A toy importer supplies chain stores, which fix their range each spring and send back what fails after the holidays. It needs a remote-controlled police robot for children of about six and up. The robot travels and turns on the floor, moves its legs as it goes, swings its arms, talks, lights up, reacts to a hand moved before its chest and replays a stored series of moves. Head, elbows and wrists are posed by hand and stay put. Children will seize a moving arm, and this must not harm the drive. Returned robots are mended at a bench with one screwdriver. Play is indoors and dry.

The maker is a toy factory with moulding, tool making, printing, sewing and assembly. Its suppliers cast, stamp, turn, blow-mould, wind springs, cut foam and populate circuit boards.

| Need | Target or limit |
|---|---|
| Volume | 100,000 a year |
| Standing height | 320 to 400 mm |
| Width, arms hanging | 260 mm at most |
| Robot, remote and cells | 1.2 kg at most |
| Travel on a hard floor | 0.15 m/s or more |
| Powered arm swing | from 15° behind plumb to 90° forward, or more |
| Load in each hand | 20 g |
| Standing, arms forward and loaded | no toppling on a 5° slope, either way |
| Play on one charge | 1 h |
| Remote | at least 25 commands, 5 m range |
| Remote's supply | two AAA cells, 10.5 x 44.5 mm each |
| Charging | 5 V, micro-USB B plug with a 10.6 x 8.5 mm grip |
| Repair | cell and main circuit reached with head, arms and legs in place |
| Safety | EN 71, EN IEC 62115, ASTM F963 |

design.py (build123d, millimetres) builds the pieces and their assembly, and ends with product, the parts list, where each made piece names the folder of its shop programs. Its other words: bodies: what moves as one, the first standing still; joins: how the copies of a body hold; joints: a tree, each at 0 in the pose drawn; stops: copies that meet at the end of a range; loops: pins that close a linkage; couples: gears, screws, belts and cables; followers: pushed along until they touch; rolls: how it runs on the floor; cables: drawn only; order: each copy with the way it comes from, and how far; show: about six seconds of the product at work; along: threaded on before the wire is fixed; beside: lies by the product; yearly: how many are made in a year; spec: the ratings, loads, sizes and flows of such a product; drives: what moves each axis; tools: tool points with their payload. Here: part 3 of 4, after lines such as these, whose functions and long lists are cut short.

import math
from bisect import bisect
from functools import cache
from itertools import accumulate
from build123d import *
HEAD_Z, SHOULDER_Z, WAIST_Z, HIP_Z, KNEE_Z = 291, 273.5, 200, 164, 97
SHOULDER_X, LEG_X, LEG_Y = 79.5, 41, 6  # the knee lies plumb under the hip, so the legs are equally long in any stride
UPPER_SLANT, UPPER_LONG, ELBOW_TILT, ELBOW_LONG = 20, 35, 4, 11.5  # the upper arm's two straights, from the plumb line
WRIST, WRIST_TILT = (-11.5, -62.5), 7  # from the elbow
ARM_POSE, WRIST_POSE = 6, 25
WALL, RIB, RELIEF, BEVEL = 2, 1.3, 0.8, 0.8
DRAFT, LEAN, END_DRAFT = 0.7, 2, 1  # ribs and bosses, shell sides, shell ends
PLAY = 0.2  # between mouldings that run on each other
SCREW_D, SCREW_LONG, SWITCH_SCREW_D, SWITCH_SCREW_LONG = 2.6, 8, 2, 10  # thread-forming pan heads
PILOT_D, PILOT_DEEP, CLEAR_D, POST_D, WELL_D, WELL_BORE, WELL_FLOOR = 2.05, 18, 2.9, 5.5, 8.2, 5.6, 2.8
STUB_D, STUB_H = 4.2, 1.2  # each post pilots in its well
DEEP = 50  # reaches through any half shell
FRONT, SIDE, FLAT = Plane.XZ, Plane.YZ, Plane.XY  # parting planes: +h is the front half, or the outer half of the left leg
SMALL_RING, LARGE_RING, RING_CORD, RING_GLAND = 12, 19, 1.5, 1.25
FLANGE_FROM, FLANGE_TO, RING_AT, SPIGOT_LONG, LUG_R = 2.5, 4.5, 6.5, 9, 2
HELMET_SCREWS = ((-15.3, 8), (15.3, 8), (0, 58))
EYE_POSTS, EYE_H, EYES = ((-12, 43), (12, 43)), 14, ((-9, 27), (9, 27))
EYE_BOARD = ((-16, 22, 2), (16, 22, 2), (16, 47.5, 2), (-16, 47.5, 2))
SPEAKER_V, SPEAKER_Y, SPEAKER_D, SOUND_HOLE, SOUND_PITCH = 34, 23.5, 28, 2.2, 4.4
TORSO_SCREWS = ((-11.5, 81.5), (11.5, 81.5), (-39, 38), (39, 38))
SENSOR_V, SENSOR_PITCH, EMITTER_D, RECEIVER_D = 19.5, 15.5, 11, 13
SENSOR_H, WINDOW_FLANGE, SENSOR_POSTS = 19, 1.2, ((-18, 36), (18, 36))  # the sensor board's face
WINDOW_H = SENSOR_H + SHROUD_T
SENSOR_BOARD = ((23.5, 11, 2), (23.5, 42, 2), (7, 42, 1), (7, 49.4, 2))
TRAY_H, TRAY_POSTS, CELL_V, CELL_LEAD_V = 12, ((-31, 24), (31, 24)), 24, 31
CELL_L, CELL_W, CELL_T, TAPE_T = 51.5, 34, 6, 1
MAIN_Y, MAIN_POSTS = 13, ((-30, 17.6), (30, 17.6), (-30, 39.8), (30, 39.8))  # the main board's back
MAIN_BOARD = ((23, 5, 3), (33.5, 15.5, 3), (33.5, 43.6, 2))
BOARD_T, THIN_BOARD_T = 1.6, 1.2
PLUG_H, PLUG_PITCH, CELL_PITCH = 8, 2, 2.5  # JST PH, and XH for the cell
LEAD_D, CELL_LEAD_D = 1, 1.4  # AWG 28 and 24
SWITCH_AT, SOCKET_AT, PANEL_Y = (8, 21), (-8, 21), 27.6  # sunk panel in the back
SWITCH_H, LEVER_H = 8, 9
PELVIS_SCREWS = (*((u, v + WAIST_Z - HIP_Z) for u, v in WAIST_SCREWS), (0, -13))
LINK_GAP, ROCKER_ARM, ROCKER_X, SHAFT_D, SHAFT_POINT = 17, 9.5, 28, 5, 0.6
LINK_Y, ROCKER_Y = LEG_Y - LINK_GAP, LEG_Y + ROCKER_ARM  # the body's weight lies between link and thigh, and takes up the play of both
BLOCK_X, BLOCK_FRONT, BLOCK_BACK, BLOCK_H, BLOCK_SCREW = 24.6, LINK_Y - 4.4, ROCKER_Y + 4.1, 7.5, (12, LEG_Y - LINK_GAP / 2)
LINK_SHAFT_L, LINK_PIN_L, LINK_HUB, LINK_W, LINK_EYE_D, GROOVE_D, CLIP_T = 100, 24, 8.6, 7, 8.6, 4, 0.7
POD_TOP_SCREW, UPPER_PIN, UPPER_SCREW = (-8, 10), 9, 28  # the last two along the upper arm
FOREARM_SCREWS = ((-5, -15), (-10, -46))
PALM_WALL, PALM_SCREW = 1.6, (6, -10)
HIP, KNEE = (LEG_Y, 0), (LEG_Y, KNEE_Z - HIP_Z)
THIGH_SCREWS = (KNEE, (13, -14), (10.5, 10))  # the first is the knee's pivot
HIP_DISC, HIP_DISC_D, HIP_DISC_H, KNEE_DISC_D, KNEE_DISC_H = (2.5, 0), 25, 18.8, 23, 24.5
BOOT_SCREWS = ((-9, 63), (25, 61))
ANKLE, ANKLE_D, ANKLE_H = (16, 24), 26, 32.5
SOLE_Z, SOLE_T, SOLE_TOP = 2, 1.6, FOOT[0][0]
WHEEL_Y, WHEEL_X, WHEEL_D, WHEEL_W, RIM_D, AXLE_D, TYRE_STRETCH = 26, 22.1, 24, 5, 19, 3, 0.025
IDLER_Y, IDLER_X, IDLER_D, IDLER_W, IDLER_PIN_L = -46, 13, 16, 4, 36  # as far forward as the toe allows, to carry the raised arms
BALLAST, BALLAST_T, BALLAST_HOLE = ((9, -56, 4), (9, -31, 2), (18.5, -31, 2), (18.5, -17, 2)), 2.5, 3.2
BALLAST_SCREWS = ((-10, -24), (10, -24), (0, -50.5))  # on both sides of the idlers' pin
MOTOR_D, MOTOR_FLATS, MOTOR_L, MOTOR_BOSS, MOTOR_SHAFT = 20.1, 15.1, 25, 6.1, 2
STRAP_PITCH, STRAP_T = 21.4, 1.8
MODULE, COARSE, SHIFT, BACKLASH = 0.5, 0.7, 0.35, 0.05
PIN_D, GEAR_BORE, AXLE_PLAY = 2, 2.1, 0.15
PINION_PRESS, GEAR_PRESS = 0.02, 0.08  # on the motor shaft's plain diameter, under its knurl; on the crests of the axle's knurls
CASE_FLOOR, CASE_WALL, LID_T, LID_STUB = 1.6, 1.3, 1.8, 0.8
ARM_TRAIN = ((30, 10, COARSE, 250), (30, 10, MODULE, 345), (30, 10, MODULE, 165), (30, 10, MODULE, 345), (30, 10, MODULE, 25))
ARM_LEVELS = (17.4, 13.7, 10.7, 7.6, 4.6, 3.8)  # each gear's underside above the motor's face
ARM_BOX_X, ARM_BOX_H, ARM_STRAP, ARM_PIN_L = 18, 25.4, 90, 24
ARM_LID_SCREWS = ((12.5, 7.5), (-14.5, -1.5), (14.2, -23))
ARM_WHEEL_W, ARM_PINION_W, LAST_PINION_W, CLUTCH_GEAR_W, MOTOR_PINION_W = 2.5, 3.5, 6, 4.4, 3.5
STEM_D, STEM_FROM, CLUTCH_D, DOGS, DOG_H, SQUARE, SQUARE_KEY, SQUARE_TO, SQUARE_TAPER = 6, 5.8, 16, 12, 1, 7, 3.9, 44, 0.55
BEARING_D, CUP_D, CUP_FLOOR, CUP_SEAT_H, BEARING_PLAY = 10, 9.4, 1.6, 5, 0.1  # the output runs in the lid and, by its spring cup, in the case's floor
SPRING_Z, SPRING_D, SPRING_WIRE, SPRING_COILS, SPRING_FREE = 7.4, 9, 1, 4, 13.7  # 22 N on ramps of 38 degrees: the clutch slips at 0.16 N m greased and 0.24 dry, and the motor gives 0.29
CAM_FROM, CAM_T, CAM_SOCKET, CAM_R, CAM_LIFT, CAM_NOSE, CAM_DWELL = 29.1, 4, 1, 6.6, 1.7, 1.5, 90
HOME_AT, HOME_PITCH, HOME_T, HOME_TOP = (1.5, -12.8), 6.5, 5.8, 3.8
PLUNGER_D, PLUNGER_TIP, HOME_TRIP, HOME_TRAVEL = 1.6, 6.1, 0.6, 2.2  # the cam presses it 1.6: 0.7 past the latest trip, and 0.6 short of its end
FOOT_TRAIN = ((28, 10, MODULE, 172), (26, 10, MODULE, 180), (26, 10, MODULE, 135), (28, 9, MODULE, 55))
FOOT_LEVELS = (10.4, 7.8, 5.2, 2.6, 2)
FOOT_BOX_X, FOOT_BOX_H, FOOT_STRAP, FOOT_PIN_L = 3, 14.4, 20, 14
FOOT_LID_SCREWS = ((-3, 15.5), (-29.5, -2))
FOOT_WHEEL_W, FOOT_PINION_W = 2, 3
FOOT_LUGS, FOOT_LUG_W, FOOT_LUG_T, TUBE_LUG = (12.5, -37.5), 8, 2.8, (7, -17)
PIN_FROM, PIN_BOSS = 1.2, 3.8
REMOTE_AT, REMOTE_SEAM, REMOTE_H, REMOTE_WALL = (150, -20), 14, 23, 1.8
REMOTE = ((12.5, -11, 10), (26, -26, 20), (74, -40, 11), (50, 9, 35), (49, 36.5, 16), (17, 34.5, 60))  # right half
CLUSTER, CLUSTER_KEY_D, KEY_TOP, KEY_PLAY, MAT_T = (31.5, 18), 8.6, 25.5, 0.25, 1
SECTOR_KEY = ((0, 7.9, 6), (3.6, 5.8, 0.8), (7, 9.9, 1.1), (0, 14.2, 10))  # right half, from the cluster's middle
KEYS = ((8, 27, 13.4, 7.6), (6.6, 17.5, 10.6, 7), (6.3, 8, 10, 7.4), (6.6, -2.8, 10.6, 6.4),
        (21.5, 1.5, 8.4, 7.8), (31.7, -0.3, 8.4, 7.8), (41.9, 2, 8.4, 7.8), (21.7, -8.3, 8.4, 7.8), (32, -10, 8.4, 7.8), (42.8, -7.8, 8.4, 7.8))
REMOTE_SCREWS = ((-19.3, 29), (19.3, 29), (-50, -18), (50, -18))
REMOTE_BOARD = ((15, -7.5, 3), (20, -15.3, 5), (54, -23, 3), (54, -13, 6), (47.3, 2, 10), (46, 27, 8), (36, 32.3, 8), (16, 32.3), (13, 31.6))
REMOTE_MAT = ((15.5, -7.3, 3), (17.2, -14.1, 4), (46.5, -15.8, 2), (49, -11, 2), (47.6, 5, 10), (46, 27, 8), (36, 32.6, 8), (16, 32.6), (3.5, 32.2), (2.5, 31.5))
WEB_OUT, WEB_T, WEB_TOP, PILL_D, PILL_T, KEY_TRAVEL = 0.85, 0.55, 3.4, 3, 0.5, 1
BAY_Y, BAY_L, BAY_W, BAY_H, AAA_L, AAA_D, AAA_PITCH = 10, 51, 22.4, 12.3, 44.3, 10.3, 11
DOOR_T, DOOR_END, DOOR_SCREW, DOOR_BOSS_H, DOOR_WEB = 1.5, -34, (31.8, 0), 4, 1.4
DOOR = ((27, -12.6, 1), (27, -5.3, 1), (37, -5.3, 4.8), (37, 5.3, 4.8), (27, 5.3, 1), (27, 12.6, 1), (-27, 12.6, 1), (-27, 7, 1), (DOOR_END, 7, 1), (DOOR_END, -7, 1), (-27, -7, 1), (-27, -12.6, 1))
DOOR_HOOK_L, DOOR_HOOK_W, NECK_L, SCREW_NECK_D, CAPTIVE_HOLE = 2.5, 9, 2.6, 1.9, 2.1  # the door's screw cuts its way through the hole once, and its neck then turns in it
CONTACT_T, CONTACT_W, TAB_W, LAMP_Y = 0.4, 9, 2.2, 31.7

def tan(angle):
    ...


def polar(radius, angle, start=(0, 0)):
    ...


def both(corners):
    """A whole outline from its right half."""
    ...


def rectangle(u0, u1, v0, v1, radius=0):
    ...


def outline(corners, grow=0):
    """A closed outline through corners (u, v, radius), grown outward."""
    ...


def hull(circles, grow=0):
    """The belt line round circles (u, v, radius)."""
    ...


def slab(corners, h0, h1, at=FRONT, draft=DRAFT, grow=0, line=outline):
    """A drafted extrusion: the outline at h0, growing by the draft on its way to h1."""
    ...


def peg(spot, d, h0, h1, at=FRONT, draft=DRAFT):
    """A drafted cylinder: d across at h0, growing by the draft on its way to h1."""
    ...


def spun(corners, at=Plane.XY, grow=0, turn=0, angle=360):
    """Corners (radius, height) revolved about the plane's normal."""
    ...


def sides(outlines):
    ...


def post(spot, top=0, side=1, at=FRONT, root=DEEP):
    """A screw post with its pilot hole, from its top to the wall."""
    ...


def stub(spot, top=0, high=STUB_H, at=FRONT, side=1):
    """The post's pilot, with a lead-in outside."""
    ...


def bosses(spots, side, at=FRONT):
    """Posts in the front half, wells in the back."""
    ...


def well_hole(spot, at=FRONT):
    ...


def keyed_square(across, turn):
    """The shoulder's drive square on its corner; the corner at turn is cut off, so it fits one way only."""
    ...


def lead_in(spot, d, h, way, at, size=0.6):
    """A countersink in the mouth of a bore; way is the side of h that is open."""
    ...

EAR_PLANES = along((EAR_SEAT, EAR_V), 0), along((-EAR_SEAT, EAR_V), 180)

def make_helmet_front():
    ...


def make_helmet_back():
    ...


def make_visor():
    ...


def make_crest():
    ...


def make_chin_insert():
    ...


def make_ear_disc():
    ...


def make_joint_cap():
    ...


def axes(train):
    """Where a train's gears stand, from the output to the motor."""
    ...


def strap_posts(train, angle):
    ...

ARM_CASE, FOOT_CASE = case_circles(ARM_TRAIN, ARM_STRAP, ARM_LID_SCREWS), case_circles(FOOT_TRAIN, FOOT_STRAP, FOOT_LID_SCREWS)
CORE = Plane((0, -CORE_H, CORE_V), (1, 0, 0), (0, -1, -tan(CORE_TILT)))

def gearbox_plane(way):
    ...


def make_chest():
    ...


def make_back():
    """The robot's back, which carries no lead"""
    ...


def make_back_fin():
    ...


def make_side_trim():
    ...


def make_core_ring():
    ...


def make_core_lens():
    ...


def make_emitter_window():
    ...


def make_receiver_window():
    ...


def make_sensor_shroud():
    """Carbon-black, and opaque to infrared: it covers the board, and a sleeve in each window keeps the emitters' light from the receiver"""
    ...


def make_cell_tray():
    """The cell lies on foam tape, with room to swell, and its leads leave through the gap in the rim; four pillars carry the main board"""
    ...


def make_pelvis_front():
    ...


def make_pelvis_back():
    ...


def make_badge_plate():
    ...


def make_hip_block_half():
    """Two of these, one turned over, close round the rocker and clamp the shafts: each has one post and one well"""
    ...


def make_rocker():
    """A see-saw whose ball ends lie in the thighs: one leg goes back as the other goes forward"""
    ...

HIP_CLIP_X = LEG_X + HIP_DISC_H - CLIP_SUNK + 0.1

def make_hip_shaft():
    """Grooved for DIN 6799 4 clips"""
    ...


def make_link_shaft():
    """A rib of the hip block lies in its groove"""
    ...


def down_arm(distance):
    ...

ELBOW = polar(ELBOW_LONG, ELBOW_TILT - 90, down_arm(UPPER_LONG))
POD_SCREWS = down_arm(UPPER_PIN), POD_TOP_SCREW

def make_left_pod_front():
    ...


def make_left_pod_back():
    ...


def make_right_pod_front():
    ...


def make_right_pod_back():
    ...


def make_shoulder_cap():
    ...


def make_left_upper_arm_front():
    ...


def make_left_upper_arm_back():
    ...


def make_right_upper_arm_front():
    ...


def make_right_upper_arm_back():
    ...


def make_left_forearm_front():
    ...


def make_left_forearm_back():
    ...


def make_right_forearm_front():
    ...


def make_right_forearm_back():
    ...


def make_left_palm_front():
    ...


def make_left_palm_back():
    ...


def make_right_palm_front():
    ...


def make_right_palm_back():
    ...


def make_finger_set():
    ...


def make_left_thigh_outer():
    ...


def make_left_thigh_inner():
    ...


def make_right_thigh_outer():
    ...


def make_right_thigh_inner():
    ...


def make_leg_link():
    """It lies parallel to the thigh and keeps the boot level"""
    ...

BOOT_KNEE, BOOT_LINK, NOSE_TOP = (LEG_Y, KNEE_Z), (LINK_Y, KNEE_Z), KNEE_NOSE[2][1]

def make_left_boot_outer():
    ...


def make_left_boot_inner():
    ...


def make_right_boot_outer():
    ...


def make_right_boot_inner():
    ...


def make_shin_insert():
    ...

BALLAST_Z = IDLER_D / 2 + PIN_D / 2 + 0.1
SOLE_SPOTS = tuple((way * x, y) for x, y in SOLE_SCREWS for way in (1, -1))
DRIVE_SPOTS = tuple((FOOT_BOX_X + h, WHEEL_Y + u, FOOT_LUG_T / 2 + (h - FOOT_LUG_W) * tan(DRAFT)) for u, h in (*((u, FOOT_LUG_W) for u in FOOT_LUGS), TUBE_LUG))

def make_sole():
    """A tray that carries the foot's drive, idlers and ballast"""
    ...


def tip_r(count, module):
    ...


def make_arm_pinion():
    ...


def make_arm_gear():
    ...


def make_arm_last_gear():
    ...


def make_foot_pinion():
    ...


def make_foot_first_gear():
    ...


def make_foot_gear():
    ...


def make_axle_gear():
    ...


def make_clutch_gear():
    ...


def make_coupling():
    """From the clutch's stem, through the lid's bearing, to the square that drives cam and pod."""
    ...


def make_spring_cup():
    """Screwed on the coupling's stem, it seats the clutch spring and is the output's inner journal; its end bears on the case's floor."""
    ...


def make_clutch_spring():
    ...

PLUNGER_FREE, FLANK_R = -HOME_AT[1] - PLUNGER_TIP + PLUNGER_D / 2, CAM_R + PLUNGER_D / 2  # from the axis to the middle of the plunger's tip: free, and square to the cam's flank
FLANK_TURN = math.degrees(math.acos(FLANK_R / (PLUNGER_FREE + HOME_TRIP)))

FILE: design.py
def pressed(way):
    return FLANK_R / math.cos(math.radians(FLANK_TURN - way * ARM_POSE)) - PLUNGER_FREE


def cam_outline(_, grow):
    """Base circle, straight flank, nose, dwell and back again."""
    base, nose, centre = CAM_R + grow, CAM_NOSE + grow, CAM_R + CAM_LIFT - CAM_NOSE
    rise, first = math.degrees(math.acos((CAM_R - CAM_NOSE) / centre)), FLANK_TURN - 90
    crest, fall, last = first - rise, first - rise - CAM_DWELL, first - 2 * rise - CAM_DWELL
    arcs = ((0, 0), base, last + 360, first), (polar(centre, crest), nose, first, crest), ((0, 0), centre + nose, crest, fall), (polar(centre, fall), nose, fall, last)
    low, up, high, down = (Edge.make_three_point_arc(*(polar(r, a + (b - a) * f, middle) for f in (0, 0.5, 1))) for middle, r, a, b in arcs)
    return Wire([low, Edge.make_line(low @ 1, up @ 0), up, high, down, Edge.make_line(down @ 1, low @ 0)])


def make_home_cam():
    """Its one edge trips the home switch as the arm passes the plumb line, so the switch always tells on which side of home the arm is.
    Both gearboxes take it alike, and socket and key let it go on one way only."""
    with BuildPart() as cam:
        add(slab(None, 0, CAM_T, FLAT, -DRAFT, line=cam_outline))
        add([slab(keyed_square(SQUARE + 0.05, 90), -1, CAM_T + 1, FLAT, 0), peg((0, 0), BEARING_D, CAM_SOCKET, -1, FLAT, 8)], mode=Mode.SUBTRACT)
    return cam.part


def pin_stacks(train, levels, widths):
    """For each gear pin: where it stands, and the underside and top of the gears on it."""
    stacks = {}
    for (u, v), level, wide in zip(axes(train)[1:-1], levels[1:], widths):
        low, high = stacks.get(spot := (round(u, 6), round(v, 6)), (level, level + wide))
        stacks[spot] = min(low, level), max(high, level + wide)
    return stacks


ARM_PINS = pin_stacks(ARM_TRAIN, ARM_LEVELS, [ARM_WHEEL_W + w for w in (LAST_PINION_W, *[ARM_PINION_W] * 3)])
FOOT_PINS = pin_stacks(FOOT_TRAIN, FOOT_LEVELS, [FOOT_WHEEL_W + FOOT_PINION_W] * 3)


def gear_case(train, circles, high, pins, strap, screws):
    """A cup that grows toward its lid; the motor is strapped under its floor."""
    first_wheel = peg(axes(train)[-2], 2 * (tip_r(train[-1][0], MODULE) + PLAY), 0, high, FLAT, 0)
    seats = [peg(s, PIN_BOSS, low - 0.1, 0, FLAT) for s, (low, _) in pins.items()]
    with BuildPart() as case:
        add(slab(circles, 0, high, FLAT, grow=CASE_WALL, line=hull))
        add(slab(circles, CASE_FLOOR, high + 1, FLAT, line=hull) - [*(post(s, -high, -1, FLAT, 0) for s in screws), *(seat - first_wheel for seat in seats[:-1] if (seat - first_wheel).solids()), seats[-1]], mode=Mode.SUBTRACT)
        add([*(stub(s, -high, LID_STUB, FLAT, -1) for s in screws), *(post(s, -MOTOR_L, 1, FLAT, 0.5) for s in strap_posts(train, strap))])
        for turn in (strap, strap + 180):  # cheeks on the motor's flats
            add(slab(rectangle(MOTOR_FLATS / 2 + 0.05, MOTOR_FLATS / 2 + 1.3, -4.6, 4.6), -3, 0.5, Plane((*axes(train)[-1], 0), (*polar(1, turn), 0), (0, 0, 1)), 0))
        add([peg(axes(train)[-1], MOTOR_BOSS + 0.1, -1, CASE_FLOOR + 1, FLAT, 0), *(peg(s, PIN_D + 0.05, PIN_FROM - 0.1, high, FLAT, 0) for s in pins)], mode=Mode.SUBTRACT)
        add([peg(s, 3, PILOT_DEEP + 1.5 - MOTOR_L, CASE_FLOOR + 0.01, FLAT) for s in strap_posts(train, strap) if all(math.dist(s, t) > POST_D - 1 for t in screws)], mode=Mode.SUBTRACT)  # cores the posts' roots
    return case.part


def case_lid(circles, high, pins, pin_long, screws):
    with BuildPart() as lid:
        add(slab(circles, high, high + LID_T, FLAT, -2, CASE_WALL + high * tan(DRAFT), hull))
        add([peg(s, PIN_BOSS, top + PLAY, high + 0.5, FLAT) for s, (_, top) in pins.items()])
        add([peg(s, PIN_D + 0.02, PIN_FROM + pin_long + 0.1, 0, FLAT, 0.55) for s in pins], mode=Mode.SUBTRACT)
        with Locations(Location((0, 0, high), (180, 0, 0))), Locations(*((u, -v) for u, v in screws)):
            CounterBoreHole(CLEAR_D / 2, STUB_D / 2 + 0.08, LID_STUB, LID_T)
    return lid.part


@cache
def make_arm_case():
    bore = CUP_D + BEARING_PLAY
    with BuildPart() as case:
        add(gear_case(ARM_TRAIN, ARM_CASE, ARM_BOX_H, ARM_PINS, ARM_STRAP, ARM_LID_SCREWS))
        add(peg((0, 0), bore + 2 * CASE_WALL, CUP_SEAT_H, CASE_FLOOR / 2, FLAT))  # the output's inner bearing
        add([peg((0, 0), bore - 0.02, CASE_FLOOR, CUP_SEAT_H + 1, FLAT, 0.55), lead_in((0, 0), bore, CUP_SEAT_H, 1, FLAT, 0.5)], mode=Mode.SUBTRACT)
    return case.part


HOME_SCREWS = tuple((HOME_AT[0] + way * HOME_PITCH / 2, HOME_AT[1]) for way in (1, -1))


def make_arm_lid():
    face, boss_h = ARM_BOX_H + LID_T, SWITCH_SCREW_LONG - HOME_T + 0.4
    with BuildPart() as lid:
        add(case_lid(ARM_CASE, ARM_BOX_H, ARM_PINS, ARM_PIN_L, ARM_LID_SCREWS))
        add([peg((0, 0), BEARING_D + 3, CAM_FROM - PLAY, face - 0.5, FLAT), *(peg(s, 1.8 * SWITCH_SCREW_D, face - boss_h, face - 0.5, FLAT) for s in HOME_SCREWS)])
        with BuildSketch(FLAT.offset(ARM_BOX_H)), Locations(*HOME_SCREWS):  # pilots of the home switch's screws
            Circle(0.4 * SWITCH_SCREW_D)
        extrude(amount=boss_h - LID_T + 0.05, both=True, taper=-0.55, mode=Mode.SUBTRACT)
        add([peg((0, 0), BEARING_D + BEARING_PLAY, 0, CAM_FROM, FLAT, 0), lead_in((0, 0), BEARING_D + BEARING_PLAY, ARM_BOX_H, -1, FLAT, 0.4)], mode=Mode.SUBTRACT)
    return lid.part


AXLE_TUBE = WHEEL_X - WHEEL_W / 2 - PLAY + FOOT_BOX_X


def lug_fork(u, more=0, start=FOOT_LUG_W, end=FOOT_BOX_H + 1):
    return slab(((u, start, CLEAR_D / 2), (u, end, CLEAR_D / 2 + 0.1)), -2, 2, FRONT, 0, more, hull)


@cache
def make_foot_case():
    half, (u, h) = FOOT_LUG_T / 2 - FOOT_LUG_W * tan(DRAFT), TUBE_LUG
    with BuildPart() as case:
        add(gear_case(FOOT_TRAIN, FOOT_CASE, FOOT_BOX_H, FOOT_PINS, FOOT_STRAP, FOOT_LID_SCREWS))
        add(peg((0, 0), AXLE_D + 3.2, -AXLE_TUBE, 0.5, FLAT))
        add(slab(rectangle(AXLE_D / 2 + 0.8, u + 4.2, -half, half), 0, h - 4, FLAT, -DRAFT) - lug_fork(u, 0, h, h - 5))  # the tube's lug, by the far wheel; its fork faces away from the others, and they locate the case
        for u in FOOT_LUGS:  # forked lugs for the sole's screws
            reach = sorted((u + math.copysign(3.5, u), u - math.copysign(5.4, u)))
            add(slab(rectangle(*reach, -half, half), 0, FOOT_BOX_H, FLAT) - slab(FOOT_CASE, -1, FOOT_BOX_H + 1, FLAT, grow=CASE_WALL / 2, line=hull) - lug_fork(u))
        add([peg((0, 0), AXLE_D + AXLE_PLAY, -AXLE_TUBE, 0, FLAT, 0), peg((0, 0), AXLE_D + 0.5, 4 - AXLE_TUBE, CASE_FLOOR + 1, FLAT)], mode=Mode.SUBTRACT)
    return case.part


def make_foot_lid():
    with BuildPart() as lid:
        add(case_lid(FOOT_CASE, FOOT_BOX_H, FOOT_PINS, FOOT_PIN_L, FOOT_LID_SCREWS))
        Hole((AXLE_D + AXLE_PLAY) / 2)
    return lid.part


def make_motor_strap():
    with BuildPart() as strap:
        add(slab(((0, 0, MOTOR_BOSS / 2 + 2.2), (STRAP_PITCH / 2, 0, 3), (-STRAP_PITCH / 2, 0, 3)), 0, STRAP_T, FLAT, -1, line=hull))
        Hole(MOTOR_BOSS / 2 + 0.1)
        with GridLocations(STRAP_PITCH, 1, 2, 1):
            Hole(CLEAR_D / 2)
    return strap.part

AXLE_L, AXLE_POINT = 2 * WHEEL_X + WHEEL_W, 0.3


def make_wheel_axle():
    with BuildPart() as axle:
        Cylinder(AXLE_D / 2, AXLE_L)
        chamfer(axle.edges().filter_by(GeomType.CIRCLE), AXLE_POINT)
    return axle.part


def ridge(radius, half):
    """Up one side of the rim, whose middle ridge keeps the tyre on."""
    return (radius - 0.05, -half), (radius, -1.2), (radius + 0.35, 0), (radius, 1.2), (radius - 0.05, half)


def webbed(rim, half, bore):
    """A wheel's section: rim, central web and hub."""
    inner, hub = rim[0][0] - 1.4, bore / 2 + 1.7
    top = (inner, half), (inner - 0.1, 0.9), (hub + 0.1, 0.9), (hub, half), (bore / 2 + 0.2, half), (bore / 2, half - 0.2)
    with BuildPart() as wheel:
        with BuildSketch(Plane.XZ):
            Polygon(*rim, *top, *((r, -h) for r, h in reversed(top)), align=None)
        revolve(axis=Axis.Z)
    return wheel.part


def make_wheel():
    return webbed(ridge(RIM_D / 2, WHEEL_W / 2), WHEEL_W / 2, AXLE_D - GEAR_PRESS)


def make_tyre():
    r, half = WHEEL_D / 2, WHEEL_W / 2
    with BuildPart() as tyre:
        with BuildSketch(Plane.XZ):
            Polygon((r - 0.6, -half), (r - 0.05, 0.6 - half), (r, 0), (r - 0.05, half - 0.6), (r - 0.6, half), *reversed(ridge(RIM_D / 2 * (1 - TYRE_STRETCH), half)), align=None)
        revolve(axis=Axis.Z)
    return tyre.part


def make_idler():
    r, half = IDLER_D / 2, IDLER_W / 2
    return webbed(((r - 0.4, -half), (r - 0.04, 0.4 - half), (r, 0), (r - 0.04, half - 0.4), (r - 0.4, half)), half, GEAR_BORE + 0.1)


def make_ballast():
    """It weighs the toe down, and keeps the idlers' pin in its slots."""
    with BuildPart() as plate:
        with BuildSketch():
            add(Face(outline(both(BALLAST))))
            with Locations(*BALLAST_SCREWS):
                Circle(BALLAST_HOLE / 2, mode=Mode.SUBTRACT)
        extrude(amount=BALLAST_T)
    return plate.part


# ================================================================ boards
def board(corners, thick, holes, slots=()):
    with BuildPart() as laminate:
        with BuildSketch():
            add(Face(outline(corners)))
            for spot, d in holes:
                with Locations(spot):
                    Circle(d / 2, mode=Mode.SUBTRACT)
            for spot in slots:
                with Locations(spot):
                    SlotOverall(TAB_W + 0.4, 0.8, rotation=90, mode=Mode.SUBTRACT)
        extrude(amount=thick)
    return laminate.part


SWITCH_PINS = tuple((SWITCH_AT[0] + u, SWITCH_AT[1]) for u in (-4.7, 0, 4.7))


def make_main_board():
    return board(both(MAIN_BOARD), BOARD_T, [*((s, CLEAR_D) for s in MAIN_POSTS), *((s, 1.6) for s in SWITCH_PINS)])


def make_sensor_board():
    return board(both(SENSOR_BOARD), THIN_BOARD_T, [(s, CLEAR_D) for s in SENSOR_POSTS])


def make_eye_board():
    return board(EYE_BOARD, THIN_BOARD_T, [(s, CLEAR_D) for s in EYE_POSTS])


CONTACT_X, CELL_Z = BAY_L / 2 - CONTACT_T / 2, DOOR_T + 0.1 + AAA_D / 2
CONTACT_TABS = tuple((CONTACT_X, BAY_Y + way * AAA_PITCH / 2) for way in (1, -1))


def make_remote_board():
    return board(both(REMOTE_BOARD), THIN_BOARD_T, [(s, STUB_D + 0.2) for s in REMOTE_SCREWS], CONTACT_TABS)


# ================================================================ remote
SEAM, MAT_Z = FLAT.offset(REMOTE_SEAM), REMOTE_SEAM + THIN_BOARD_T


def key_outlines():
    (u, v), r = CLUSTER, CLUSTER_KEY_D / 2
    sectors = [[(u + x * c - y * s, v + x * s + y * c, radius) for x, y, radius in both(SECTOR_KEY)] for c, s in ((1, 0), (0, 1), (-1, 0), (0, -1))]
    return sides([rectangle(u - r, u + r, v - r, v + r, r - 0.1), *sectors, *(rectangle(x - w / 2, x + w / 2, y - h / 2, y + h / 2, 2.2) for x, y, w, h in KEYS)])


def remote_bulk(side, wall=0):
    """The top or bottom half, a wall's thickness inside its skin."""
    high = (REMOTE_H - REMOTE_SEAM if side > 0 else REMOTE_SEAM) - wall
    with BuildPart() as bulk:
        with BuildSketch(SEAM.offset(-side * wall)):
            add(Face(outline(both(REMOTE), -wall)))
        extrude(amount=side * (high + wall), taper=LEAN)
        fillet(bulk.edges().group_by(Axis.Z)[-1 if side > 0 else 0], (3.2 if side > 0 else 5) - wall)
    return bulk.part


def lamp_hole(more=0):
    return peg((0, REMOTE_SEAM), 4.4 + 2 * more, -LAMP_Y, -38, FRONT, 0)


def make_remote_top():
    with BuildPart() as top:
        add(remote_bulk(1))
        ribs = [slab(corners, MAT_Z + MAT_T, REMOTE_H, FLAT) for corners in sides([rectangle(14, 15, -6, 21), rectangle(45.3, 46.3, 7, 14)])]  # these hold the keypad down
        add(remote_bulk(1, REMOTE_WALL) - [*(post(s, THIN_BOARD_T, 1, SEAM) for s in REMOTE_SCREWS), *ribs], mode=Mode.SUBTRACT)
        add([stub(s, THIN_BOARD_T, THIN_BOARD_T + STUB_H, SEAM) for s in REMOTE_SCREWS])
        add([lamp_hole(), *(slab(corners, REMOTE_H - REMOTE_WALL - 0.5, REMOTE_H + 1, FLAT, 0, KEY_PLAY) for corners in key_outlines())], mode=Mode.SUBTRACT)
    return top.part


def key_middles():
    return sorted((round(c.X, 1), round(c.Y, 1)) for c in (Face(outline(corners)).center() for corners in key_outlines()))


def make_keypad():
    """Each key stands on a thin web that folds under 2 to 3 N, and lowers a carbon pill onto its pads; the mat is moulded over the pills."""
    def tiers(corners, *levels):
        return Solid.make_loft([outline(corners, grow).moved(Pos(0, 0, h)) for h, grow in levels], True)

    high, keys = KEY_TOP - MAT_Z, key_outlines()
    with BuildPart() as mat:
        with BuildSketch():
            add(Face(outline(both(REMOTE_MAT))))
            with Locations(*REMOTE_SCREWS[:2]), Locations((0, 3)):
                SlotCenterToCenter(6, POST_D + 0.4, rotation=90, mode=Mode.SUBTRACT)
        extrude(amount=MAT_T)
        add([tiers(corners, (MAT_T, WEB_OUT), (WEB_TOP, 0), (high - 0.5, -0.1), (high, -0.5)) for corners in keys])
        add([tiers(corners, (0, WEB_OUT - WEB_T + 0.05), (MAT_T, WEB_OUT - WEB_T), (WEB_TOP, -WEB_T)) for corners in keys], mode=Mode.SUBTRACT)
        add([peg(s, PILL_D, KEY_TRAVEL + PILL_T, WEB_TOP + 0.5, FLAT) for s in key_middles()])
    return mat.part


def bay(wall=0):
    """The room for door, cells and the door's boss, grown by a wall's thickness."""
    at = Plane((0, BAY_Y, 0))
    recess = slab(DOOR, -1, DOOR_T + wall, at, -DRAFT, 0.2 + wall)
    cells = slab(rectangle(-BAY_L / 2, BAY_L / 2, -BAY_W / 2, BAY_W / 2, 0.5), BAY_H + wall, 0, at, grow=wall)
    return recess + [cells, peg(DOOR_SCREW, WELL_D + 0.4 + 2 * wall, DOOR_BOSS_H + wall, 0, at)]


def hook_window():
    """The door's hook passes through it, and lies on the shell's floor."""
    at, half = Plane((0, BAY_Y, 0)), DOOR_HOOK_W / 2 + 0.3
    return slab(rectangle(DOOR_END - DOOR_HOOK_L - 0.5, -BAY_L / 2 - 1.8, -half, half), REMOTE_WALL, 5, at) + slab(rectangle(DOOR_END - 0.1, -BAY_L / 2 - 1.8, -half, half), DOOR_T - 0.1, REMOTE_WALL, at, 0)


CONE_R, CONE_L = 3.8, BAY_L - 2 * CONTACT_T - 0.8 - AAA_L + 0.15


def contact_ways():
    """Openings in the bay's roof, which plate and spring pass as the shell comes down over the board."""
    end, plate, cone = BAY_L / 2, CONTACT_W / 2 + 0.1, CONE_R + 0.1
    corners = (end, -plate), (end, plate), (end - 1, plate), (end - 1, cone), (end - CONE_L - 1, cone), (end - CONE_L - 1, -cone), (end - 1, -cone), (end - 1, -plate)
    return [slab(corners, BAY_H - 0.2, REMOTE_SEAM, Plane((0, v, 0)), 4) for _, v in CONTACT_TABS]


def contact_guide(u, v):
    """A corner of the bay: the contact slides in behind its lip; the bridge comes from the door, up to a shoulder."""
    def block(x0, y0, y1, h0, h1):
        return slab(rectangle(*sorted((u * x0, u * (BAY_L / 2 + 0.5))), *sorted((BAY_Y + v * y0, BAY_Y + v * y1))), h0, h1, FLAT, 0.55)

    lip, edge = BAY_L / 2 - CONTACT_T - 0.05, (AAA_PITCH + CONTACT_W) / 2 + 0.1
    if u > 0:
        return block(lip - 1.6, edge - 0.55, BAY_W / 2 + 0.5, DOOR_T + 0.7, BAY_H + 0.3) - block(lip - 0.5, 0, edge, BAY_H + 0.4, 0)
    return block(lip - 1.1, edge - 0.9, BAY_W / 2 + 0.5, DOOR_T + 0.7, BAY_H + 0.3) - block(lip, 0, edge, CELL_Z + CONTACT_W / 2 + 0.1, 0)


DOOR_POST = DOOR_SCREW[0], BAY_Y + DOOR_SCREW[1]


def make_remote_bottom():
    with BuildPart() as bottom:
        add(remote_bulk(-1))
        props = [slab(rectangle(way * 38 - 6, way * 38 + 6, y - RIB / 2, y + RIB / 2), 0, -DEEP, SEAM) for way in (1, -1) for y in (-5, 22)]  # under the board, where the keys are pressed
        props += [slab(rectangle(x - RIB / 2, x + RIB / 2, BAY_Y - BAY_W / 2, BAY_Y + BAY_W / 2), 0, -1.2, SEAM) for x in (-12, 12)]
        add(remote_bulk(-1, REMOTE_WALL) - [*bosses(REMOTE_SCREWS, -1, SEAM), bay(1.2), *props, peg(DOOR_POST, POST_D, DOOR_BOSS_H + 8.4, DOOR_BOSS_H, FLAT)], mode=Mode.SUBTRACT)
        add([bay(), lamp_hole(), hook_window(), *contact_ways(), *(well_hole(s, SEAM) for s in REMOTE_SCREWS), peg(DOOR_POST, PILOT_D, 0, DOOR_BOSS_H + 7.2, FLAT, 0)], mode=Mode.SUBTRACT)
        add([contact_guide(u, v) for u in (1, -1) for v in (1, -1)])
    return bottom.part


def make_battery_door():
    """One end hooks under the shell, and a captive screw holds the other, as EN IEC 62115 and ASTM F963 ask."""
    under, root = REMOTE_WALL + 0.1, DOOR_END + 0.1
    with BuildPart() as door:
        with BuildSketch():
            add(Face(outline(DOOR)))
        extrude(amount=DOOR_T, taper=1)
        with BuildSketch(), Locations(DOOR_SCREW):
            Circle(WELL_D / 2)
        extrude(amount=DOOR_BOSS_H, taper=1)
        with BuildSketch(FRONT):
            Polygon((root, 1), (root + 2.2, 1), (root + 2, under + DOOR_T), (DOOR_END - DOOR_HOOK_L, under + DOOR_T), (DOOR_END - DOOR_HOOK_L, under + 0.5), (DOOR_END - DOOR_HOOK_L + 0.8, under), (root, under), align=None)
        extrude(amount=DOOR_HOOK_W / 2, both=True)
        with Locations(Location((*DOOR_SCREW, 0), (180, 0, 0))):
            CounterBoreHole(CAPTIVE_HOLE / 2, WELL_BORE / 2, DOOR_BOSS_H - DOOR_WEB)
    return door.part


# ================================================================ bought parts
def make_motor():
    """Size 130: its face lies on z = 0, and its flats face +y and -y."""
    top = Align.CENTER, Align.CENTER, Align.MAX
    with BuildPart() as motor:
        for less, level, long in ((0, 0, MOTOR_L - 5), (1, 5 - MOTOR_L, 5)):  # can and end cap
            with BuildSketch(FLAT.offset(level)):
                Circle((MOTOR_D - less) / 2)
                Rectangle(MOTOR_D + 1, MOTOR_FLATS - less, mode=Mode.INTERSECT)
            extrude(amount=-long)
        fillet(motor.faces().sort_by(Axis.Z)[-1].edges(), 0.9)
        with Locations((0, 0, 1.6)):
            Cylinder(MOTOR_BOSS / 2, MOTOR_L + 3.1, align=top)
            Cylinder(MOTOR_SHAFT / 2 + 0.02, 4.2, align=top, mode=Mode.SUBTRACT)
        with Locations((0, 0, -MOTOR_L)), GridLocations(13.2, 1, 2, 1):  # terminals
            Box(0.4, 2, 3, align=top)
    return motor.part


def pin(d, long, start=0):
    with BuildPart() as dowel:
        with BuildSketch(FLAT.offset(start)):
            Circle(d / 2)
        extrude(amount=long)
        chamfer(dowel.edges().filter_by(GeomType.CIRCLE), d / 10)
    return dowel.part


def make_motor_shaft():
    return pin(MOTOR_SHAFT, 11.5, -2.5)


def make_arm_pin():
    return pin(PIN_D, ARM_PIN_L)


def make_foot_pin():
    return pin(PIN_D, FOOT_PIN_L)


def make_idler_pin():
    return pin(PIN_D, IDLER_PIN_L)


def make_link_pin():
    return pin(SHAFT_D, LINK_PIN_L)


def tapping_screw(d, long, head_d, head_h):
    with BuildPart() as screw:
        with BuildSketch(Plane.XZ):
            Polygon((0, -long), (d / 10, -long), (d / 2, 0.8 * d - long), (d / 2, 0), (head_d / 2, 0), (head_d / 2, 0.58 * head_h), (head_d / 3, head_h), (0, head_h), align=None)
        revolve(axis=Axis.Z)
        with BuildSketch(FLAT.offset(head_h)), PolarLocations(0, 2, 0, 180):  # cross recess
            Rectangle(d, d / 4)
        extrude(amount=-0.55 * head_h, mode=Mode.SUBTRACT)
    return screw.part


@cache
def make_screw():
    return tapping_screw(SCREW_D, SCREW_LONG, 4.9, 2.15)


@cache
def make_switch_screw():
    return tapping_screw(SWITCH_SCREW_D, SWITCH_SCREW_LONG, 3.8, 1.65)


def make_door_screw():
    with BuildPart() as screw:
        add(make_screw())
        with BuildSketch():  # the neck
            Circle(SCREW_D)
            Circle(SCREW_NECK_D / 2, mode=Mode.SUBTRACT)
        extrude(amount=-NECK_L, mode=Mode.SUBTRACT)
    return screw.part


@cache
def make_key_pill():
    with BuildPart() as pill:
        Cylinder(PILL_D / 2, PILL_T, align=(Align.CENTER, Align.CENTER, Align.MIN))
    return pill.part


def make_hip_clip():
    with BuildPart() as clip:
        with BuildSketch():
            Circle(4.5)
            Circle(GROOVE_D / 2, mode=Mode.SUBTRACT)
            with Locations((3, 0)):
                Rectangle(6, 3.34, mode=Mode.SUBTRACT)
        extrude(amount=CLIP_T)
    return clip.part


def o_ring(bore):
    with BuildPart() as ring:
        Torus((bore + RING_CORD) / 2, RING_CORD / 2)
    return ring.part


def make_small_ring():
    return o_ring(SMALL_RING)


def make_large_ring():
    return o_ring(LARGE_RING)


def make_home_switch():
    """Its two mounting holes lie on the x axis."""
    with BuildPart() as case:
        with BuildSketch():
            with Locations((0, (HOME_TOP - 1.5) / 2)):
                Rectangle(12.8, HOME_TOP + 1.5)
            with GridLocations(HOME_PITCH, 1, 2, 1):
                Circle(1.05, mode=Mode.SUBTRACT)
        extrude(amount=HOME_T)
        add(peg((-HOME_AT[0], HOME_T / 2), PLUNGER_D + 0.1, -0.85, -HOME_TOP, FRONT, 0), mode=Mode.SUBTRACT)
        with Locations((0, -3.25, HOME_T / 2)), GridLocations(5.08, 1, 3, 1):  # terminals
            Box(0.5, 3.5, 1.2)
    return case.part


def make_home_plunger():
    with BuildPart() as plunger:
        r = PLUNGER_D / 2
        add(spun(((0, -3), (r, -3), (r, 0, r - 0.01), (0, 0)), Plane((-HOME_AT[0], PLUNGER_TIP, HOME_T / 2), z_dir=(0, 1, 0))))
    return plunger.part


def make_main_switch():
    with BuildPart() as case:
        Box(12.7, 6.9, SWITCH_H, align=(Align.CENTER, Align.CENTER, Align.MIN))
        with Locations((0, 0, SWITCH_H)):
            Box(8.2, 3.2, 2, mode=Mode.SUBTRACT)
        with Locations(*((u - SWITCH_AT[0], 0, -1.2) for u, _ in SWITCH_PINS)):
            Box(1.2, 0.4, 4)
    return case.part


def make_main_switch_lever():
    with BuildPart() as lever, Locations((-2, 0, SWITCH_H - 0.95)):
        Box(4, 3, LEVER_H + 0.95, align=(Align.CENTER, Align.CENTER, Align.MIN))
    return lever.part


def make_cell():
    """The pouch, with its protection board at +x."""
    with BuildPart() as cell:
        with Locations((-2.25, 0, CELL_T / 2)):
            Box(CELL_L - 4.5, CELL_W, CELL_T)
        fillet(cell.edges().filter_by(Axis.X), 1.8)
        with Locations((CELL_L / 2 - 2.25, 0, CELL_T / 2)):
            Box(4.5, CELL_W - 1.5, 3.6)
    return cell.part


def make_foam_tape():
    with BuildPart() as tape:
        Box(CELL_L - 12, CELL_W - 10, TAPE_T, align=(Align.CENTER, Align.CENTER, Align.MIN))
    return tape.part


def make_speaker():
    """Its rim lies on z = 0."""
    r = SPEAKER_D / 2
    with BuildPart() as speaker:
        with BuildSketch(Plane.XZ):
            Polygon((0, -5), (6.75, -5), (6.75, -3.1), (11.4, -3.1), (11.7, -1.1), (r, -1.1), (r, 0), (r - 2, 0), (r - 2, -0.4), (9.5, -0.4), (4.8, -1.8), (2.5, -0.9), (0, -0.6), align=None)
        revolve(axis=Axis.Z)
        with Locations((0, -8.9, -3.4)):  # solder pads
            Box(5, 3.6, 0.6)
    return speaker.part


def make_aaa_cell():
    r = AAA_D / 2
    with BuildPart() as cell:
        with BuildSketch(Plane.XZ):
            Polygon((0, 0), (r - 0.4, 0), (r, 0.5), (r, AAA_L - 1.7), (r - 0.4, AAA_L - 1.2), (1.85, AAA_L - 1.2), (1.85, AAA_L), (0, AAA_L), align=None)
        revolve(axis=Axis.Z)
    return cell.part


def battery_contact(poles):
    """A plated plate with a pip for each plus pole and a cone spring for each minus; a single one has a solder tab. It stands on the bay's end wall, and z looks at the cells."""
    with BuildPart() as contact:
        with BuildSketch():
            RectangleRounded(CONTACT_W + AAA_PITCH * (len(poles) - 1), CONTACT_W, 1)
            if len(poles) == 1:
                Rectangle(TAB_W, MAT_Z - CELL_Z, align=(Align.CENTER, Align.MIN))
        extrude(amount=CONTACT_T)
        for k, pole in enumerate(poles):
            at = Plane((AAA_PITCH * (k - (len(poles) - 1) / 2), 0, CONTACT_T))
            add(spun(((0, 0), (2.2, 0), (1.4, 0.8), (0, 0.8)) if pole == "+" else ((CONE_R - 0.5, 0), (CONE_R, 0), (1.4, CONE_L), (0.9, CONE_L)), at))
    return contact.part


def make_plus_contact():
    return battery_contact("+")


def make_minus_contact():
    return battery_contact("-")


def make_bridge_contact():
    return battery_contact("+-")


def make_remote_lamp():
    with BuildPart() as lamp:
        add(spun(((0, 0), (1.9, 0), (1.9, 1), (1.5, 1), (1.5, 5.16, 1.45), (0, 5.16))))
        with Locations((0, 0, -2)), GridLocations(2.5, 1, 2, 1):  # legs
            Box(0.5, 0.5, 4)
    return lamp.part


# ================================================================ places
WAYS, HANDS = (1, -1), (("left", 1, 1), ("right", -1, 2))  # name, side and the number of that side's copy
head, waist, hips, remote, TURNED = Pos(0, 0, HEAD_Z), Pos(0, 0, WAIST_Z), Pos(0, 0, HIP_Z), Pos(*REMOTE_AT), Rot(180, 0, 0)
half_turn = {w: Rot(0, 0, 90 - 90 * w) for w in WAYS}
shoulder = {w: Pos(w * SHOULDER_X, 0, SHOULDER_Z) * Rot(-ARM_POSE, 0, 0) for w in WAYS}
elbow = {w: shoulder[w] * Pos(w * ELBOW[0], 0, ELBOW[1]) * Rot(0, -w * ELBOW_TILT, 0) for w in WAYS}
wrist = {w: elbow[w] * Pos(w * WRIST[0], 0, WRIST[1]) * Rot(0, w * WRIST_TILT, 0) * Rot(0, 0, -w * WRIST_POSE) for w in WAYS}
foot = {w: Pos(w * LEG_X, 0, 0) for w in WAYS}
arm_box = {w: waist * gearbox_plane(w).location for w in WAYS}
arm_output = {w: arm_box[w] * Rot(0, 0, -w * ARM_POSE) for w in WAYS}
home = {w: arm_box[w] * Pos(*HOME_AT, ARM_BOX_H + LID_T) for w in WAYS}
foot_box = {w: foot[w] * SIDE.location * Pos(WHEEL_Y, WHEEL_D / 2, FOOT_BOX_X) for w in WAYS}
main_board, tray = waist * FRONT.offset(-MAIN_Y).location, waist * Plane((0, -TRAY_H, CELL_V), (1, 0, 0), (0, 1, 0)).location
main_switch, bay_middle = main_board * Pos(*SWITCH_AT) * TURNED, remote * Pos(0, BAY_Y, CELL_Z)
contact = {w: bay_middle * Plane((w * BAY_L / 2, 0, 0), (0, -w, 0), (-w, 0, 0)).location for w in WAYS}


def meshed(box, train, levels, first=0):
    """Each gear's place, from the output to the motor's pinion, turned so that the teeth mesh."""
    turns = accumulate(train, lambda turn, stage: stage[3] + 180 + 180 / stage[1] - (turn - stage[3]) * stage[0] / stage[1], initial=first)
    return [box * Pos(*spot, level) * Rot(0, 0, turn) for spot, level, turn in zip(axes(train), levels, turns)]


arm_gears = {w: meshed(arm_box[w], ARM_TRAIN, ARM_LEVELS, -w * ARM_POSE) for w in WAYS}
foot_gears = {w: meshed(foot_box[w], FOOT_TRAIN, FOOT_LEVELS) for w in WAYS}
arm_motor = {w: arm_box[w] * Pos(*axes(ARM_TRAIN)[-1]) * Rot(0, 0, ARM_STRAP - 90) for w in WAYS}
foot_motor = {w: foot_box[w] * Pos(*axes(FOOT_TRAIN)[-1]) * Rot(0, 0, FOOT_STRAP - 90) for w in WAYS}
motors = [*arm_motor.values(), *foot_motor.values()]
straps = [m * Pos(0, 0, -MOTOR_L) * Rot(0, 0, 90) * TURNED for m in motors]
wheels = [foot[w] * SIDE.location * Pos(WHEEL_Y, WHEEL_D / 2, s * WHEEL_X) for w in WAYS for s in WAYS]
idlers = [foot[w] * SIDE.location * Pos(IDLER_Y, IDLER_D / 2, s * IDLER_X) for w in WAYS for s in WAYS]


def from_behind(spots, h=-WELL_FLOOR, way=1):
    """Screws that point toward the front."""
    return [FRONT.location * Pos(way * u, v, h) * TURNED for u, v in spots]


def on_leg(way, y, z, h):
    """A place on a leg that looks outward."""
    return Plane((way * (LEG_X + h), y, z), (0, 0, 1), (way, 0, 0)).location


if __name__ == "__main__":
    assembly = Compound(children=[
        waist * make_chest(),  # Chest-1
        waist * make_back(),  # Back-1
        *[waist * at * make_screw() for at in from_behind(TORSO_SCREWS)],  # Torso screw
        waist * make_back_fin(),  # Back fin-1
        *[waist * half_turn[w] * make_side_trim() for w in WAYS],  # Side trim
        waist * CORE.offset(-1).location * make_core_ring(),  # Core ring-1
        waist * CORE.offset(-1).location * make_core_lens(),  # Core lens-1
        *[waist * FRONT.location * Pos(w * SENSOR_PITCH, SENSOR_V, WINDOW_H) * make_emitter_window() for w in WAYS],  # Emitter window
        waist * FRONT.location * Pos(0, SENSOR_V, WINDOW_H) * make_receiver_window(),  # Receiver window-1
        waist * FRONT.location * Pos(0, SENSOR_V, SENSOR_H) * make_sensor_shroud(),  # Sensor shroud-1
        waist * FRONT.offset(SENSOR_H - THIN_BOARD_T).location * make_sensor_board(),  # Sensor board-1
        *[waist * at * make_screw() for at in from_behind(SENSOR_POSTS, SENSOR_H - THIN_BOARD_T)],  # Sensor board screw
        tray * make_cell_tray(),  # Cell tray-1
        *[waist * at * make_screw() for at in from_behind(TRAY_POSTS, TRAY_H - 1.6)],  # Tray screw
        tray * Pos(-2, 0, 1.4) * make_foam_tape(),  # Foam tape-1
        tray * Pos(0, 0, 1.4 + TAPE_T) * make_cell(),  # Lithium cell-1
        main_board * make_main_board(),  # Main board-1
        *[main_board * Pos(*s) * TURNED * make_screw() for s in MAIN_POSTS],  # Main board screw
        main_switch * make_main_switch(),  # Main switch-1
        main_switch * make_main_switch_lever(),  # Main switch lever-1
        head * make_helmet_front(),  # Helmet front-1
        head * make_helmet_back(),  # Helmet back-1
        *[head * at * make_screw() for at in from_behind(HELMET_SCREWS)],  # Helmet screw
        head * make_visor(),  # Visor-1
        head * make_crest(),  # Crest-1
        head * make_chin_insert(),  # Chin insert-1
        *[head * at.location * make_ear_disc() for at in EAR_PLANES],  # Ear disc
        head * FRONT.offset(EYE_H - THIN_BOARD_T).location * make_eye_board(),  # Eye board-1
        *[head * at * make_screw() for at in from_behind(EYE_POSTS, EYE_H - THIN_BOARD_T)],  # Eye board screw
        head * Pos(0, SPEAKER_Y, SPEAKER_V) * Rot(90, 0, 0) * Rot(0, 180, 0) * make_speaker(),  # Speaker-1
        head * Pos(0, 0, RING_AT) * make_small_ring(),  # Neck ring-1
        hips * make_pelvis_front(),  # Pelvis front-1
        hips * make_pelvis_back(),  # Pelvis back-1
        *[hips * at * make_screw() for at in from_behind(PELVIS_SCREWS)],  # Pelvis screw
        hips * make_badge_plate(),  # Badge plate-1
        *[hips * Rot(0, turn, 0) * make_hip_block_half() for turn in (0, 180)],  # Hip block half
        *[hips * Rot(0, turn, 0) * Pos(-BLOCK_SCREW[0], BLOCK_SCREW[1], WELL_FLOOR) * make_screw() for turn in (0, 180)],  # Hip block screw
        hips * FRONT.offset(-ROCKER_Y).location * make_rocker(),  # Rocker-1
        hips * SIDE.location * Pos(*HIP) * make_hip_shaft(),  # Hip shaft-1
        hips * SIDE.location * Pos(LINK_Y, 0) * make_link_shaft(),  # Link shaft-1
        *[on_leg(w, LEG_Y, HIP_Z, HIP_CLIP_X - LEG_X) * Rot(0, 0, -90 * w) * make_hip_clip() for w in WAYS],  # Hip clip
        *[at * make_motor() for at in motors],  # Motor
        *[at * make_motor_shaft() for at in motors],  # Motor shaft
        *[at * make_motor_strap() for at in straps],  # Motor strap
        *[at * Pos(s * STRAP_PITCH / 2, 0, STRAP_T) * make_screw() for at in straps for s in WAYS],  # Strap screw
        *[arm_box[w] * make_arm_case() for w in WAYS],  # Arm case
        *[arm_box[w] * make_arm_lid() for w in WAYS],  # Arm lid
        *[arm_box[w] * Pos(*s, ARM_BOX_H + LID_T) * make_screw() for w in WAYS for s in ARM_LID_SCREWS],  # Arm lid screw
        *[arm_box[w] * Pos(*s, PIN_FROM) * make_arm_pin() for w in WAYS for s in ARM_PINS],  # Arm pin
        *[arm_gears[w][5] * make_arm_pinion() for w in WAYS],  # Arm pinion
        *[at * make_arm_gear() for w in WAYS for at in arm_gears[w][2:5]],  # Arm gear
        *[arm_gears[w][1] * make_arm_last_gear() for w in WAYS],  # Arm last gear
        *[arm_gears[w][0] * make_clutch_gear() for w in WAYS],  # Clutch gear
        *[arm_output[w] * make_coupling() for w in WAYS],  # Coupling
        *[arm_output[w] * Pos(0, 0, SPRING_Z) * make_clutch_spring() for w in WAYS],  # Clutch spring
        *[arm_output[w] * make_spring_cup() for w in WAYS],  # Spring cup
        *[arm_output[w] * Pos(0, 0, STEM_FROM - CUP_FLOOR) * TURNED * make_screw() for w in WAYS],  # Clutch screw
        *[arm_output[w] * Pos(0, 0, CAM_FROM) * make_home_cam() for w in WAYS],  # Home cam
        *[home[w] * make_home_switch() for w in WAYS],  # Home switch
        *[arm_box[w] * Pos(*s, ARM_BOX_H + LID_T + HOME_T) * make_switch_screw() for w in WAYS for s in HOME_SCREWS],  # Home switch screw
        *[home[w] * Pos(0, -pressed(w)) * make_home_plunger() for w in WAYS],  # Home switch plunger
        shoulder[1] * make_left_pod_front(),  # Left pod front-1
        shoulder[1] * make_left_pod_back(),  # Left pod back-1
        shoulder[-1] * make_right_pod_front(),  # Right pod front-1
        shoulder[-1] * make_right_pod_back(),  # Right pod back-1
        *[shoulder[w] * at * make_screw() for w in WAYS for at in from_behind(POD_SCREWS, way=w)],  # Pod screw
        *[shoulder[w] * half_turn[w] * make_shoulder_cap() for w in WAYS],  # Shoulder cap
        shoulder[1] * make_left_upper_arm_front(),  # Left upper arm front-1
        shoulder[1] * make_left_upper_arm_back(),  # Left upper arm back-1
        shoulder[-1] * make_right_upper_arm_front(),  # Right upper arm front-1
        shoulder[-1] * make_right_upper_arm_back(),  # Right upper arm back-1
        *[shoulder[w] * at * make_screw() for w in WAYS for at in from_behind([down_arm(UPPER_SCREW)], way=w)],  # Upper arm screw
        *[elbow[w] * Pos(0, 0, -RING_AT) * make_large_ring() for w in WAYS],  # Elbow ring
        elbow[1] * make_left_forearm_front(),  # Left forearm front-1
        elbow[1] * make_left_forearm_back(),  # Left forearm back-1
        elbow[-1] * make_right_forearm_front(),  # Right forearm front-1
        elbow[-1] * make_right_forearm_back(),  # Right forearm back-1
        *[elbow[w] * at * make_screw() for w in WAYS for at in from_behind(FOREARM_SCREWS, way=w)],  # Forearm screw
        *[wrist[w] * Pos(0, 0, RING_AT) * make_small_ring() for w in WAYS],  # Wrist ring
        wrist[1] * make_left_palm_front(),  # Left palm front-1
        wrist[1] * make_left_palm_back(),  # Left palm back-1
        wrist[-1] * make_right_palm_front(),  # Right palm front-1
        wrist[-1] * make_right_palm_back(),  # Right palm back-1
        *[wrist[w] * at * make_screw() for w in WAYS for at in from_behind([PALM_SCREW], way=w)],  # Palm screw
        *[wrist[w] * half_turn[w] * make_finger_set() for w in WAYS],  # Finger set
        hips * foot[1] * make_left_thigh_outer(),  # Left thigh outer-1
        hips * foot[1] * make_left_thigh_inner(),  # Left thigh inner-1
        hips * foot[-1] * make_right_thigh_outer(),  # Right thigh outer-1
        hips * foot[-1] * make_right_thigh_inner(),  # Right thigh inner-1
        *[hips * on_leg(w, *s, -WELL_FLOOR) * TURNED * make_screw() for w in WAYS for s in THIGH_SCREWS],  # Thigh screw
        *[hips * foot[w] * SIDE.location * Pos(LINK_Y, 0) * make_leg_link() for w in WAYS],  # Leg link
        *[on_leg(w, *BOOT_LINK, -LINK_PIN_L / 2) * make_link_pin() for w in WAYS],  # Link pin

        *[on_leg(w, *s) * make_joint_cap() for w in WAYS for s in ((HIP_DISC[0], HIP_Z, HIP_DISC_H), (*BOOT_KNEE, KNEE_DISC_H), (*ANKLE, ANKLE_H))],  # Joint cap
        foot[1] * make_left_boot_outer(),  # Left boot outer-1
        foot[1] * make_left_boot_inner(),  # Left boot inner-1
        foot[-1] * make_right_boot_outer(),  # Right boot outer-1
        foot[-1] * make_right_boot_inner(),  # Right boot inner-1
        *[on_leg(w, *s, -WELL_FLOOR) * TURNED * make_screw() for w in WAYS for s in BOOT_SCREWS],  # Boot screw
        *[foot[w] * make_shin_insert() for w in WAYS],  # Shin insert
        *[foot[w] * make_sole() for w in WAYS],  # Sole
        *[foot[w] * Pos(*s, SOLE_Z + WELL_FLOOR) * TURNED * make_screw() for w in WAYS for s in SOLE_SPOTS],  # Sole screw
        *[foot_box[w] * make_foot_case() for w in WAYS],  # Foot case
        *[foot[w] * Pos(x, y, WHEEL_D / 2 + half) * make_screw() for w in WAYS for x, y, half in DRIVE_SPOTS],  # Foot case screw
        *[foot_box[w] * make_foot_lid() for w in WAYS],  # Foot lid
        *[foot_box[w] * Pos(*s, FOOT_BOX_H + LID_T) * make_screw() for w in WAYS for s in FOOT_LID_SCREWS],  # Foot lid screw
        *[foot_box[w] * Pos(*s, PIN_FROM) * make_foot_pin() for w in WAYS for s in FOOT_PINS],  # Foot pin
        *[foot_gears[w][4] * make_foot_pinion() for w in WAYS],  # Foot pinion
        *[foot_gears[w][3] * make_foot_first_gear() for w in WAYS],  # Foot first gear
        *[at * make_foot_gear() for w in WAYS for at in foot_gears[w][1:3]],  # Foot gear
        *[foot_gears[w][0] * make_axle_gear() for w in WAYS],  # Axle gear
        *[foot_box[w] * Pos(0, 0, -FOOT_BOX_X) * make_wheel_axle() for w in WAYS],  # Wheel axle
        *[at * make_wheel() for at in wheels],  # Wheel
        *[at * make_tyre() for at in wheels],  # Tyre
        *[at * make_idler() for at in idlers],  # Idler
        *[on_leg(w, IDLER_Y, IDLER_D / 2, -IDLER_PIN_L / 2) * make_idler_pin() for w in WAYS],  # Idler pin
        *[foot[w] * Pos(0, 0, BALLAST_Z) * make_ballast() for w in WAYS],  # Ballast
        *[foot[w] * Pos(*s, BALLAST_Z + BALLAST_T) * make_screw() for w in WAYS for s in BALLAST_SCREWS],  # Ballast screw
        remote * make_remote_top(),  # Remote top-1
        remote * make_remote_bottom(),  # Remote bottom-1
        *[remote * Pos(*s, REMOTE_SEAM - WELL_FLOOR) * TURNED * make_screw() for s in REMOTE_SCREWS],  # Remote screw
        remote * Pos(0, 0, MAT_Z) * make_keypad(),  # Keypad-1
        *[remote * Pos(*s, MAT_Z + KEY_TRAVEL) * make_key_pill() for s in key_middles()],  # Key pill
        remote * SEAM.location * make_remote_board(),  # Remote board-1
        remote * Pos(0, LAMP_Y, REMOTE_SEAM - 0.25) * Rot(-90, 0, 0) * make_remote_lamp(),  # Remote lamp-1
        contact[1] * Pos(-AAA_PITCH / 2, 0) * make_plus_contact(),  # Plus contact-1
        contact[1] * Pos(AAA_PITCH / 2, 0) * make_minus_contact(),  # Minus contact-1
        contact[-1] * make_bridge_contact(),  # Bridge contact-1
        *[bay_middle * half_turn[w] * Pos(BAY_L / 2 - CONTACT_T - 0.8 - AAA_L, AAA_PITCH / 2) * Rot(0, 90, 0) * make_aaa_cell() for w in WAYS],  # AAA cell
        remote * Pos(0, BAY_Y) * make_battery_door(),  # Battery door-1
        remote * Pos(*DOOR_POST, DOOR_BOSS_H - DOOR_WEB) * TURNED * make_door_screw(),  # Door screw-1
    ])


# ================================================================ product
X, Y, Z, AHEAD, UP, DOWN, BEHIND = [1, 0, 0], [0, 1, 0], [0, 0, 1], [0, -1, 0], [0, 0, 1], [0, 0, -1], [0, 1, 0]
WHITE, BLUE, GREY, BLACK, NATURAL = "#f4f4f0 plastic", "#1244cc plastic", "#7c7d86 plastic", "#18181a plastic", "#ece8da plastic"


def point(place, *spot):
    return [round(c, 3) for c in (place * Pos(*spot or (0, 0, 0))).position]


def heading(place, *way):
    return [round(c, 5) for c in (place * Pos(*way)).position - place.position]


def copies(name, count, group=1):
    """The copies of a piece that belong to the first, second or a later group of so many."""
    return [f"{name}-{(group - 1) * count + k + 1}" for k in range(count)]


def made(material, finish, *names):
    return {name: {"folder": name.lower().replace(" ", "_"), "material": material, "finish": finish} for name in names}


def bought(what, *names, **more):
    return {name: {"bought": what, **more} for name in names}


def put(names, way=None, travel=60, **more):
    return {"put": [names] if isinstance(names, str) else names, **({"from": list(way), "travel": travel} if way else {}), **more}


def group(name, *steps):
    return {"group": name, "steps": list(steps)}


def against(way):
    return [-c for c in way]


def hinge(name, on, moves, at, axis, **more):
    return {"name": name, "type": "hinge", "on": on, "moves": moves, "at": at, "axis": axis, **more}


def lead(colour, *legs, d=LEAD_D):
    """A wire through legs of (body, points)."""
    spots = [(name, Vector(*p)) for name, *points in legs for p in points]
    ways = [(spots[min(k + 1, len(spots) - 1)][1] - p).normalized() if not k else (p - spots[k - 1][1]).normalized() if k == len(spots) - 1
            else ((spots[k + 1][1] - p).normalized() + (p - spots[k - 1][1]).normalized()).normalized() for k, (_, p) in enumerate(spots)]
    return {"d": d, "finish": f"{colour} pvc", "through": [[name, [round(c, 2) for c in p], [round(c, 3) for c in way]] for (name, p), way in zip(spots, ways)]}


def socket(u, v, way):
    """A wire's first three points: at an upright plug on the main board, and in the bow that turns it up or down and toward the front."""
    return [point(main_board, u, v + way * along_board, -PLUG_H - out) for along_board, out in ((0, 0), (3.1, 3.3), (6.2, 0))]
